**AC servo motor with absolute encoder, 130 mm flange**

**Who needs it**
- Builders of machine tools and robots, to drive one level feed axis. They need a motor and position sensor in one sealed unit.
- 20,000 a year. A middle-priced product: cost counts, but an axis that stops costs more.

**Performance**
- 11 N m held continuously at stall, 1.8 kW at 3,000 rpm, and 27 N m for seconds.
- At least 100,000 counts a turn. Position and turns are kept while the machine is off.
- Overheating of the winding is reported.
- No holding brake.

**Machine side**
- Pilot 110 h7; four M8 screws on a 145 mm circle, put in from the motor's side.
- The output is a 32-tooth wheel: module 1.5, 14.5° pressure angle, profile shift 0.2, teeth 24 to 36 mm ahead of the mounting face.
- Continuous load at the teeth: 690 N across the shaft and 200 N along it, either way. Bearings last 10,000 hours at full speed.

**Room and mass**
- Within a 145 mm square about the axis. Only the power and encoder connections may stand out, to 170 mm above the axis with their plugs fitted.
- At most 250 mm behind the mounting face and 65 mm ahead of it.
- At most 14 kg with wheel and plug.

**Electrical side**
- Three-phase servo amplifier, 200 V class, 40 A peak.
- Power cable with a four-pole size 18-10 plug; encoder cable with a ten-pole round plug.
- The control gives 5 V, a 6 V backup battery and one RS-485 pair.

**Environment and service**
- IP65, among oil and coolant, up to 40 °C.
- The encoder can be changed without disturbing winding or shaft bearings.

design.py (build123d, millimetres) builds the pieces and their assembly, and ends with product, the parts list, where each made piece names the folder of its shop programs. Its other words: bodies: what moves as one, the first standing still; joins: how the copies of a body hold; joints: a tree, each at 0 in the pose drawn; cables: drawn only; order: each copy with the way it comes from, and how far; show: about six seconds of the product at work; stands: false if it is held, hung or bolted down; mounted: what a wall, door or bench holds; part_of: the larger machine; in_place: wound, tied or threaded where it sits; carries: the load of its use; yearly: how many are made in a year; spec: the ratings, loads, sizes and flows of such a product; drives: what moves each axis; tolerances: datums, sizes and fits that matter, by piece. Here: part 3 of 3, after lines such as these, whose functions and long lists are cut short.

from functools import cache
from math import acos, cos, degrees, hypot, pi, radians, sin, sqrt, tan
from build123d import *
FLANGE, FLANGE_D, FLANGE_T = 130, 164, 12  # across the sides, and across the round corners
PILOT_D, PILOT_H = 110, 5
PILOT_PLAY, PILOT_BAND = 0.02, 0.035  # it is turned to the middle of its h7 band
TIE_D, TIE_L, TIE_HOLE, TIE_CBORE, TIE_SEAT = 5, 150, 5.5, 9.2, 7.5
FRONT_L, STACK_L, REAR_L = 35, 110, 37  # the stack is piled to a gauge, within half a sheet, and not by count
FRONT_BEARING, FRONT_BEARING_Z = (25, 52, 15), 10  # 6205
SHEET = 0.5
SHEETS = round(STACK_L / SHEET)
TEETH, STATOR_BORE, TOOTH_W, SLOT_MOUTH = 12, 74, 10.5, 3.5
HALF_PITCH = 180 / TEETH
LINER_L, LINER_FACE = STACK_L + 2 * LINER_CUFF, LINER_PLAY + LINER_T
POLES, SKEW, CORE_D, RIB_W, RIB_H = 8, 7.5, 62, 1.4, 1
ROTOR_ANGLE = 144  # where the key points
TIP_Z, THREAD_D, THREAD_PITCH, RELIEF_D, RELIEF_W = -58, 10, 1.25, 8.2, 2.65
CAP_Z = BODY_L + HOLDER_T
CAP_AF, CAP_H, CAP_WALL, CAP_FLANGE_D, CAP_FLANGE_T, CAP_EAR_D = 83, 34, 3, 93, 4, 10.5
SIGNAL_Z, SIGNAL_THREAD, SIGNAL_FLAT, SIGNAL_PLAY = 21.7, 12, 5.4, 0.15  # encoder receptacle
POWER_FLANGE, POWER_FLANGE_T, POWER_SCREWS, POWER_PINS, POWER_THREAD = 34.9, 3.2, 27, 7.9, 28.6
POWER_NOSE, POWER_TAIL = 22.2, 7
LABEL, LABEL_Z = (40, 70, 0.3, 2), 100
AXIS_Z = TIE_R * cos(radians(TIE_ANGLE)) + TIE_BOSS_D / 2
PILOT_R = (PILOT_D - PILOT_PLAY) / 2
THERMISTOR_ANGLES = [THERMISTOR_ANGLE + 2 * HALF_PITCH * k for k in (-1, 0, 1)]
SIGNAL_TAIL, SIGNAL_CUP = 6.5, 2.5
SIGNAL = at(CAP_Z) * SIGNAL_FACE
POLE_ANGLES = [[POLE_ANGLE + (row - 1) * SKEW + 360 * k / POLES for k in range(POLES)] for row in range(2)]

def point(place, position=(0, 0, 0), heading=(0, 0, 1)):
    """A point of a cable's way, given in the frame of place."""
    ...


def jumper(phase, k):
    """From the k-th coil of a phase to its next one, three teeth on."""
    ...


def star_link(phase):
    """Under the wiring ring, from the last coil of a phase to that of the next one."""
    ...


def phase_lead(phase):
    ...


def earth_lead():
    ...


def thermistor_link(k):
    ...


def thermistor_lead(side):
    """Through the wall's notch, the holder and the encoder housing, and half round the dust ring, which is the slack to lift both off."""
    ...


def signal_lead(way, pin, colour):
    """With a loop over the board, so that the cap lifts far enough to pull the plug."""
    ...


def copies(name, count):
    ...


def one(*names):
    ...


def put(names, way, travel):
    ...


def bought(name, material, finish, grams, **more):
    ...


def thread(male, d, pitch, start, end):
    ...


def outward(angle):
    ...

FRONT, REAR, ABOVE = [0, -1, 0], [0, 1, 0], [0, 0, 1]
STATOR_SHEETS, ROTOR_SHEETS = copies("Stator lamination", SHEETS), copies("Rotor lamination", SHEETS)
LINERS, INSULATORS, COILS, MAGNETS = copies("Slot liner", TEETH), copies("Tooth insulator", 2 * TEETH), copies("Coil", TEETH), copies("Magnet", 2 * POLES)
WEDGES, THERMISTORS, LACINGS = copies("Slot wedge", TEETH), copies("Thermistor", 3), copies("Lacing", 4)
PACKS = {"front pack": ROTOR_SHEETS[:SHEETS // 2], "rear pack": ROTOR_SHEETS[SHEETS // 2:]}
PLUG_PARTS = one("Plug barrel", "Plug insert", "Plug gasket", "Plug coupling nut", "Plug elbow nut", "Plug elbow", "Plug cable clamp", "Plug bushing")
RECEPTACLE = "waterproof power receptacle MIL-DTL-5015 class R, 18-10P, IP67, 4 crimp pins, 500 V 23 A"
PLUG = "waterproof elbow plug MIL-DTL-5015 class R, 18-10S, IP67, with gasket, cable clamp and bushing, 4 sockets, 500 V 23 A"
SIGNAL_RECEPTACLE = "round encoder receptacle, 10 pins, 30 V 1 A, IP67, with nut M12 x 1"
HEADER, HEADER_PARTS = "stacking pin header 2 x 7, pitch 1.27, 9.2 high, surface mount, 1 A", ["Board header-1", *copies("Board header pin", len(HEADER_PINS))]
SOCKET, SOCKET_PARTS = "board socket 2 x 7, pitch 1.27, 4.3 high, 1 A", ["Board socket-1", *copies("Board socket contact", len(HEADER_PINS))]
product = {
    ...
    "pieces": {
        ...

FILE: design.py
        "Receptacle screw": {"bought": "ISO7045 M3x10"},
        "Board screw": {"bought": "ISO7045 M2.5x16"},
        "Detector screw": {"bought": "ISO7045 M2x4"},
        "Earth screw": {"bought": "ISO7045 M4x8"},
        "Earth washer": bought("spring lock washer M4, DIN 127 B, 4.1 x 7.6 x 0.9", "zinc steel", "zinc steel", 0.2),
        "Earth terminal": bought("uninsulated crimp ring terminal DIN 46234 4-2.5, M4, 1.5-2.5 mm2", "copper, tinned", "tin", 0.7),
        "Code disc": bought("glass code disc 33 x 10 x 1, 1024 periods, three nonius tracks", "glass", "clear", 2),
        "Emitter": bought("infrared point-source emitter for encoders, TO-46 can with collimating lens, 850 nm, 50 mA, 125 C", "nickel", "gold", 0.3),
        "Board header": bought(HEADER, "PA6", "black plastic", 0.08),
        "Board header pin": bought(HEADER, "brass", "gold", 0.01),
        "Board socket": bought(SOCKET, "PBT", "black plastic", 0.1),
        "Board socket contact": bought(SOCKET, "phosphor bronze", "gold", 0.01),
        "Signal socket": bought("JST GH socket SM06B, 6 ways, 50 V 1 A", "PA6", "white plastic", 0.2),
        "Signal plug": bought("JST GH plug GHR-06V, 6 ways, 50 V 1 A", "PBT", "white plastic", 0.1),
        "Thermistor socket": bought("JST GH socket SM02B, 2 ways, 50 V 1 A", "PA6", "white plastic", 0.1),
        "Thermistor plug": bought("JST GH plug GHR-02V, 2 ways, 50 V 1 A", "PBT", "white plastic", 0.05),
        "Encoder receptacle": bought(SIGNAL_RECEPTACLE, "zinc", "nickel", 7, threads=thread(True, SIGNAL_THREAD, 1, -SIGNAL_TAIL, 0)),
        "Encoder receptacle insert": bought(SIGNAL_RECEPTACLE, "PBT", "black plastic", 2),
        "Encoder receptacle nut": bought(SIGNAL_RECEPTACLE, "brass", "nickel", 1.5, threads=thread(False, SIGNAL_THREAD, 1, 0, 2.5)),
        "Power receptacle": bought(RECEPTACLE, "aluminium", "#777a72 paint", 18, threads=thread(True, POWER_THREAD, 1.41, POWER_FLANGE_T + 2, POWER_NOSE)),
        "Power receptacle insert": bought(RECEPTACLE, "rubber CR", "black rubber", 8),
        "Power contact": bought(RECEPTACLE, "brass", "silver", 2),
        "Plug barrel": bought(PLUG, "aluminium", "#777a72 paint", 12),
        "Plug insert": bought(PLUG, "rubber CR", "black rubber", 20),
        "Plug gasket": bought(PLUG, "rubber CR", "black rubber", 0.2),
        "Plug bushing": bought(PLUG, "rubber CR", "black rubber", 4),
        "Plug coupling nut": bought(PLUG, "aluminium", "#777a72 paint", 14, threads=thread(False, POWER_THREAD, 1.41, 7.5, POWER_NOSE + 2)),
        "Plug elbow nut": bought(PLUG, "aluminium", "#777a72 paint", 11),
        "Plug elbow": bought(PLUG, "aluminium", "#4d4a4c paint", 18),
        "Plug cable clamp": bought(PLUG, "aluminium", "#2c2c2e paint", 20),
    },
    "bodies": {
        "stator": one("Front bracket"),
        "rotor": [*one("Shaft", "Magnet band", "Front bearing inner ring", "Rear bearing inner ring", "Shaft circlip", "Woodruff key", "Toothed wheel",
                       "Lock washer", "Shaft nut", "Coupling", "Encoder shaft", "Encoder shim", "Encoder circlip", "Code disc"),
                  *ROTOR_SHEETS, *MAGNETS, *copies("Balance ring", 2), *copies("Encoder bearing inner ring", 2)],
    },

    # Nut and earth screw are locked by their spring washers, all other screws by thread-locking compound, which has no join of its own
    "joins": [
        *[[a, b, "weld"] for a, b in zip(STATOR_SHEETS, STATOR_SHEETS[1:])],  # four TIG seams along the grooves
        *[[liner, STATOR_SHEETS[SHEETS // 2], "glue"] for liner in LINERS],
        *[[name, STATOR_SHEETS[0 if k < TEETH else -1], "glue"] for k, name in enumerate(INSULATORS)],
        *[[COILS[k % TEETH], name, "glue"] for k, name in enumerate(INSULATORS)],
        *[[name, liner, "glue"] for k, liner in enumerate(LINERS) for name in (COILS[k], COILS[(k + 1) % TEETH], WEDGES[k])],
        *[[name, COILS[round(angle / (2 * HALF_PITCH))], "glue"] for name, angle in zip(THERMISTORS, THERMISTOR_ANGLES)],
        *[["Wiring ring-1", name, "glue"] for name in INSULATORS[TEETH:]],
        *[[name, "Wiring ring-1", "tie"] for name in LACINGS],
        *[[f"Spring pin-{k + 1}", "Front bracket-1" if k < 2 else "Rear bracket-1", "press"] for k in range(4)],  # and they spring into the stack's holes
        *[["Sealant bead-1", name, "glue"] for name in ("Front bracket-1", STATOR_SHEETS[0])],
        *[["Sealant bead-2", name, "glue"] for name in ("Rear bracket-1", STATOR_SHEETS[-1])],
        ["Oil seal-1", "Front bracket-1", "press"],
        *[[a, b, "press"] for pack in PACKS.values() for a, b in zip(pack, pack[1:])],  # the die interlocks the sheets into two packs
        *[[name, "Shaft-1", "press"] for name in [*ROTOR_SHEETS, *copies("Balance ring", 2)]],  # shrunk on, and pressed against the collar while they cool
        *[[name, ROTOR_SHEETS[SHEETS // 4 + k // POLES * SHEETS // 2], "glue"] for k, name in enumerate(MAGNETS)],
        *[[name, "Shaft-1", "press"] for name in one("Front bearing inner ring", "Rear bearing inner ring")],
        *[["Magnet band-1", name, "glue"] for name in [*copies("Balance ring", 2), *MAGNETS]],
        ["Shaft circlip-1", "Shaft-1", "snap"],
        ["Encoder circlip-1", "Encoder shaft-1", "snap"],
        *[[name, "Encoder shaft-1", "press"] for name in copies("Encoder bearing inner ring", 2)],
        *[[name, "Encoder housing-1", "glue"] for name in copies("Encoder bearing outer ring", 2)],  # it sets under the wave washer's 20 N
        ["Code disc-1", "Encoder shaft-1", "glue"],
        ["Lead sleeve-1", "Bearing holder-1", "press"],
        *[[name, "Detector board-1", "solder"] for name in HEADER_PARTS[1:]],
        *[[name, "Main board-1", "solder"] for name in [*SOCKET_PARTS[1:], *one("Emitter", "Signal socket", "Thermistor socket")]],
        *[[f"{name} plug-1", f"{name} socket-1", "press"] for name in ("Signal", "Thermistor")],  # each has a latch, which is not drawn
        ["Rating label-1", STATOR_SHEETS[round((LABEL_Z - FRONT_L) / SHEET)], "glue"],
    ],
    "joints": [{"name": "shaft", "type": "hinge", "on": "stator", "moves": "rotor", "at": [0, FRONT_BEARING_Z, AXIS_Z], "axis": FRONT}],
    "drives": [{"joint": "shaft", "by": ["Coil-1", "Magnet-1"], "rated": 11, "peak": 27, "speed": 18000, "brake": False}],
    # Supply rails, all from the servo amplifier in its own cabinet, which also holds the fuses, the overload trip and the stop circuit:
    #   U, V, W   200 V three-phase, 11 A at stall, 28 A for seconds at peak torque: power receptacle pins A to C, 2 mm2 leads, four coils a phase, in star;
    #             1.03 N m an ampere, and 186 V between lines at 3000 rpm
    #   earth     power receptacle pin D, 2 mm2 lead, ring terminal on the rear bracket
    #   +5 V      0.15 A: encoder receptacle, signal plug, main board; from there, switched, the emitter and, by the header, the detector board
    #   +6 V      backup battery, 0.3 mA while the 5 V are off: encoder receptacle, signal plug, main board, which goes on counting turns without a break
    #   RD, /RD   RS-485 pair between the main board's line driver and the encoder receptacle
    #   winding thermistors, one a phase, in series: two leads through holder and encoder housing to an analogue input of the main board
    "cables": [
        *[phase_lead(phase) for phase in range(3)],
        earth_lead(),
        *[jumper(phase, k) for phase in range(3) for k in range(3)],
        *[star_link(phase) for phase in range(2)],
        *[thermistor_link(k) for k in range(2)],
        *[thermistor_lead(side) for side in (-1, 1)],
        *[signal_lead(way, pin, colour) for way, (pin, colour) in enumerate(zip((3, 6, 2, 1, 4, 0), ("red", "black", "orange", "blue", "white", "black")))],
    ],
    # Joining the coils' ends, crimping, varnishing, magnetising and balancing have no step of their own
    "order": [
        {"group": "stator core", "steps": [
            {"put": STATOR_SHEETS[:1]}, *[put(name, REAR, 10) for name in STATOR_SHEETS[1:]],
            put(LINERS, REAR, LINER_L + 5), put(INSULATORS[:TEETH], FRONT, 15), put(INSULATORS[TEETH:], REAR, 15),
            {"put": COILS, "in_place": "wound"}, put(WEDGES, REAR, LINER_L + 15), put(THERMISTORS, REAR, 15),
            put("Wiring ring-1", REAR, 15), {"put": LACINGS, "in_place": "tied"}]},
        {"group": "front end", "steps": [
            {"put": ["Front bracket-1"]}, put(one("Front bearing inner ring", "Front bearing outer ring"), FRONT, 35), put("Bearing retainer-1", FRONT, 20),
            put(copies("Retainer screw", 3), FRONT, 25), put(["Spring pin-1", "Spring pin-2"], REAR, 20), {"put": ["Sealant bead-1"], "in_place": "poured"}]},
        {"group": "rear end", "steps": [
            {"put": ["Rear bracket-1"]}, put(["Spring pin-3", "Spring pin-4"], FRONT, 20), {"put": ["Sealant bead-2"], "in_place": "poured"},
            put("Earth terminal-1", FRONT, 35), put("Earth washer-1", FRONT, 35), put("Earth screw-1", FRONT, 40)]},
        *[{"group": name, "steps": [{"put": pack[:1]}, *[put(sheet, REAR, 5) for sheet in pack[1:]]]} for name, pack in PACKS.items()],
        {"group": "rotor", "steps": [
            {"put": ["Shaft-1"]}, put("Balance ring-1", REAR, 155), *[put(f"@{name}", REAR, 145) for name in PACKS], put("Balance ring-2", REAR, 35),
            *[put(name, outward(ROTOR_ANGLE + angle), 15) for name, angle in zip(MAGNETS, POLE_ANGLES[0] + POLE_ANGLES[1])],
            {"put": ["Magnet band-1"], "in_place": "wound"}, put(one("Rear bearing inner ring", "Rear bearing outer ring"), REAR, 25)]},
        {"group": "holder", "steps": [{"put": ["Bearing holder-1"]}, put("Holder O-ring-1", FRONT, 30), put("Wave washer-1", FRONT, 25)]},
        {"group": "detector", "steps": [{"put": ["Detector board-1"]}, put(HEADER_PARTS, REAR, 10)]},
        {"group": "board", "steps": [{"put": ["Main board-1"]}, put(one("Signal socket", "Thermistor socket"), REAR, 10), put("Emitter-1", FRONT, 10), put(SOCKET_PARTS, FRONT, 10)]},
        {"group": "encoder", "steps": [
            {"put": ["Encoder housing-1"]}, put(["Encoder bearing inner ring-2", "Encoder bearing outer ring-2"], FRONT, 20), put("Encoder shaft-1", REAR, 30),
            put("Encoder spacer-1", FRONT, 20), put("Encoder wave washer-1", FRONT, 20), put(["Encoder bearing inner ring-1", "Encoder bearing outer ring-1"], FRONT, 15),
            put("Encoder shim-1", FRONT, 10), put("Encoder circlip-1", FRONT, 10),
            put("@detector", REAR, 15), put(copies("Detector screw", 2), REAR, 20),
            put("Code disc-1", REAR, 20), put("Dust ring-1", REAR, 20), put("@board", REAR, 15), put(copies("Board screw", 4), REAR, 25)]},
        {"group": "cap", "steps": [
            {"put": ["Cap-1"]}, put("Receptacle O-ring-1", point(SIGNAL)[2], 10), put(one("Encoder receptacle", "Encoder receptacle insert"), point(SIGNAL)[2], 15),
            put("Encoder receptacle nut-1", point(SIGNAL, heading=(0, 0, -1))[2], 10)]},
        {"put": ["@front end"]}, put("@stator core", REAR, 30), put("@rear end", REAR, 35),
        *[put([f"Tie seal ring-{k + 1}", f"Tie seal lip-{k + 1}"], FRONT, 15) for k in range(4)], put(copies("Tie screw", 4), FRONT, TIE_L + 10),
        put("Power gasket-1", ABOVE, 10), put([*one("Power receptacle", "Power receptacle insert"), *copies("Power contact", 4)], ABOVE, 15),
        put(copies("Receptacle screw", 4), ABOVE, 30),
        put("@rotor", REAR, 250), put("Shaft circlip-1", FRONT, 70), put("Oil seal-1", FRONT, 70),  # a sleeve bears the front bearing's inner ring as the rotor is pressed home
        put("@holder", REAR, 35), put(copies("Holder screw", 4), REAR, 20), put("Lead sleeve-1", REAR, 20),
        put("Coupling-1", REAR, 30), put("@encoder", REAR, 25), put(copies("Encoder screw", 4), REAR, 30),  # both of the coupling's slots are greased first
        {"put": one("Signal plug", "Thermistor plug"), "path": [[-5, 0, 0], [0, 15, 0]]},
        put("Cap O-ring-1", REAR, 30), put("@cap", REAR, 35), put(copies("Cap washer", 4), REAR, 35), put(copies("Cap screw", 4), REAR, 40),
        put("Woodruff key-1", outward(ROTOR_ANGLE), 15), put("Toothed wheel-1", FRONT, 45), put("Lock washer-1", FRONT, 15), put("Shaft nut-1", FRONT, 15),
        put("Rating label-1", ABOVE, 10), put(PLUG_PARTS, ABOVE, 25),
    ],
    "show": [{"move": {"shaft": 90}, "seconds": 1}, {"move": {"shaft": -90}, "seconds": 1}, {"move": {"shaft": 990}, "seconds": 2.5, "steady": True},
             {"move": {"shaft": 720}, "seconds": 1.5}],
    "carries": [{"on": ["Toothed wheel-1"], "newtons": 690}],
    "stands": False,
    "mounted": ["Front bracket-1"],
    "part_of": "feed axis of a machine tool or robot",
    "tolerances": {"Front bracket": {"features": [{"at": [PILOT_R, 0, -PILOT_H / 2], "size": [round(PILOT_PLAY - PILOT_BAND, 3), PILOT_PLAY]}]}},  # pilot 110 h7
    "spec": {
        "grams": 12400,
        "size": [FLANGE, CAP_Z + CAP_H - TIP_Z, None],
        "volts": 200, "watts": 1800, "ip": 65,
        "mates": [["Front bracket-1", "PCD 145"]],
        "loads": [{"on": "Toothed wheel-1", "newtons": 200, "way": REAR}, {"joint": "shaft", "newton_metres": 27}],
    },
}
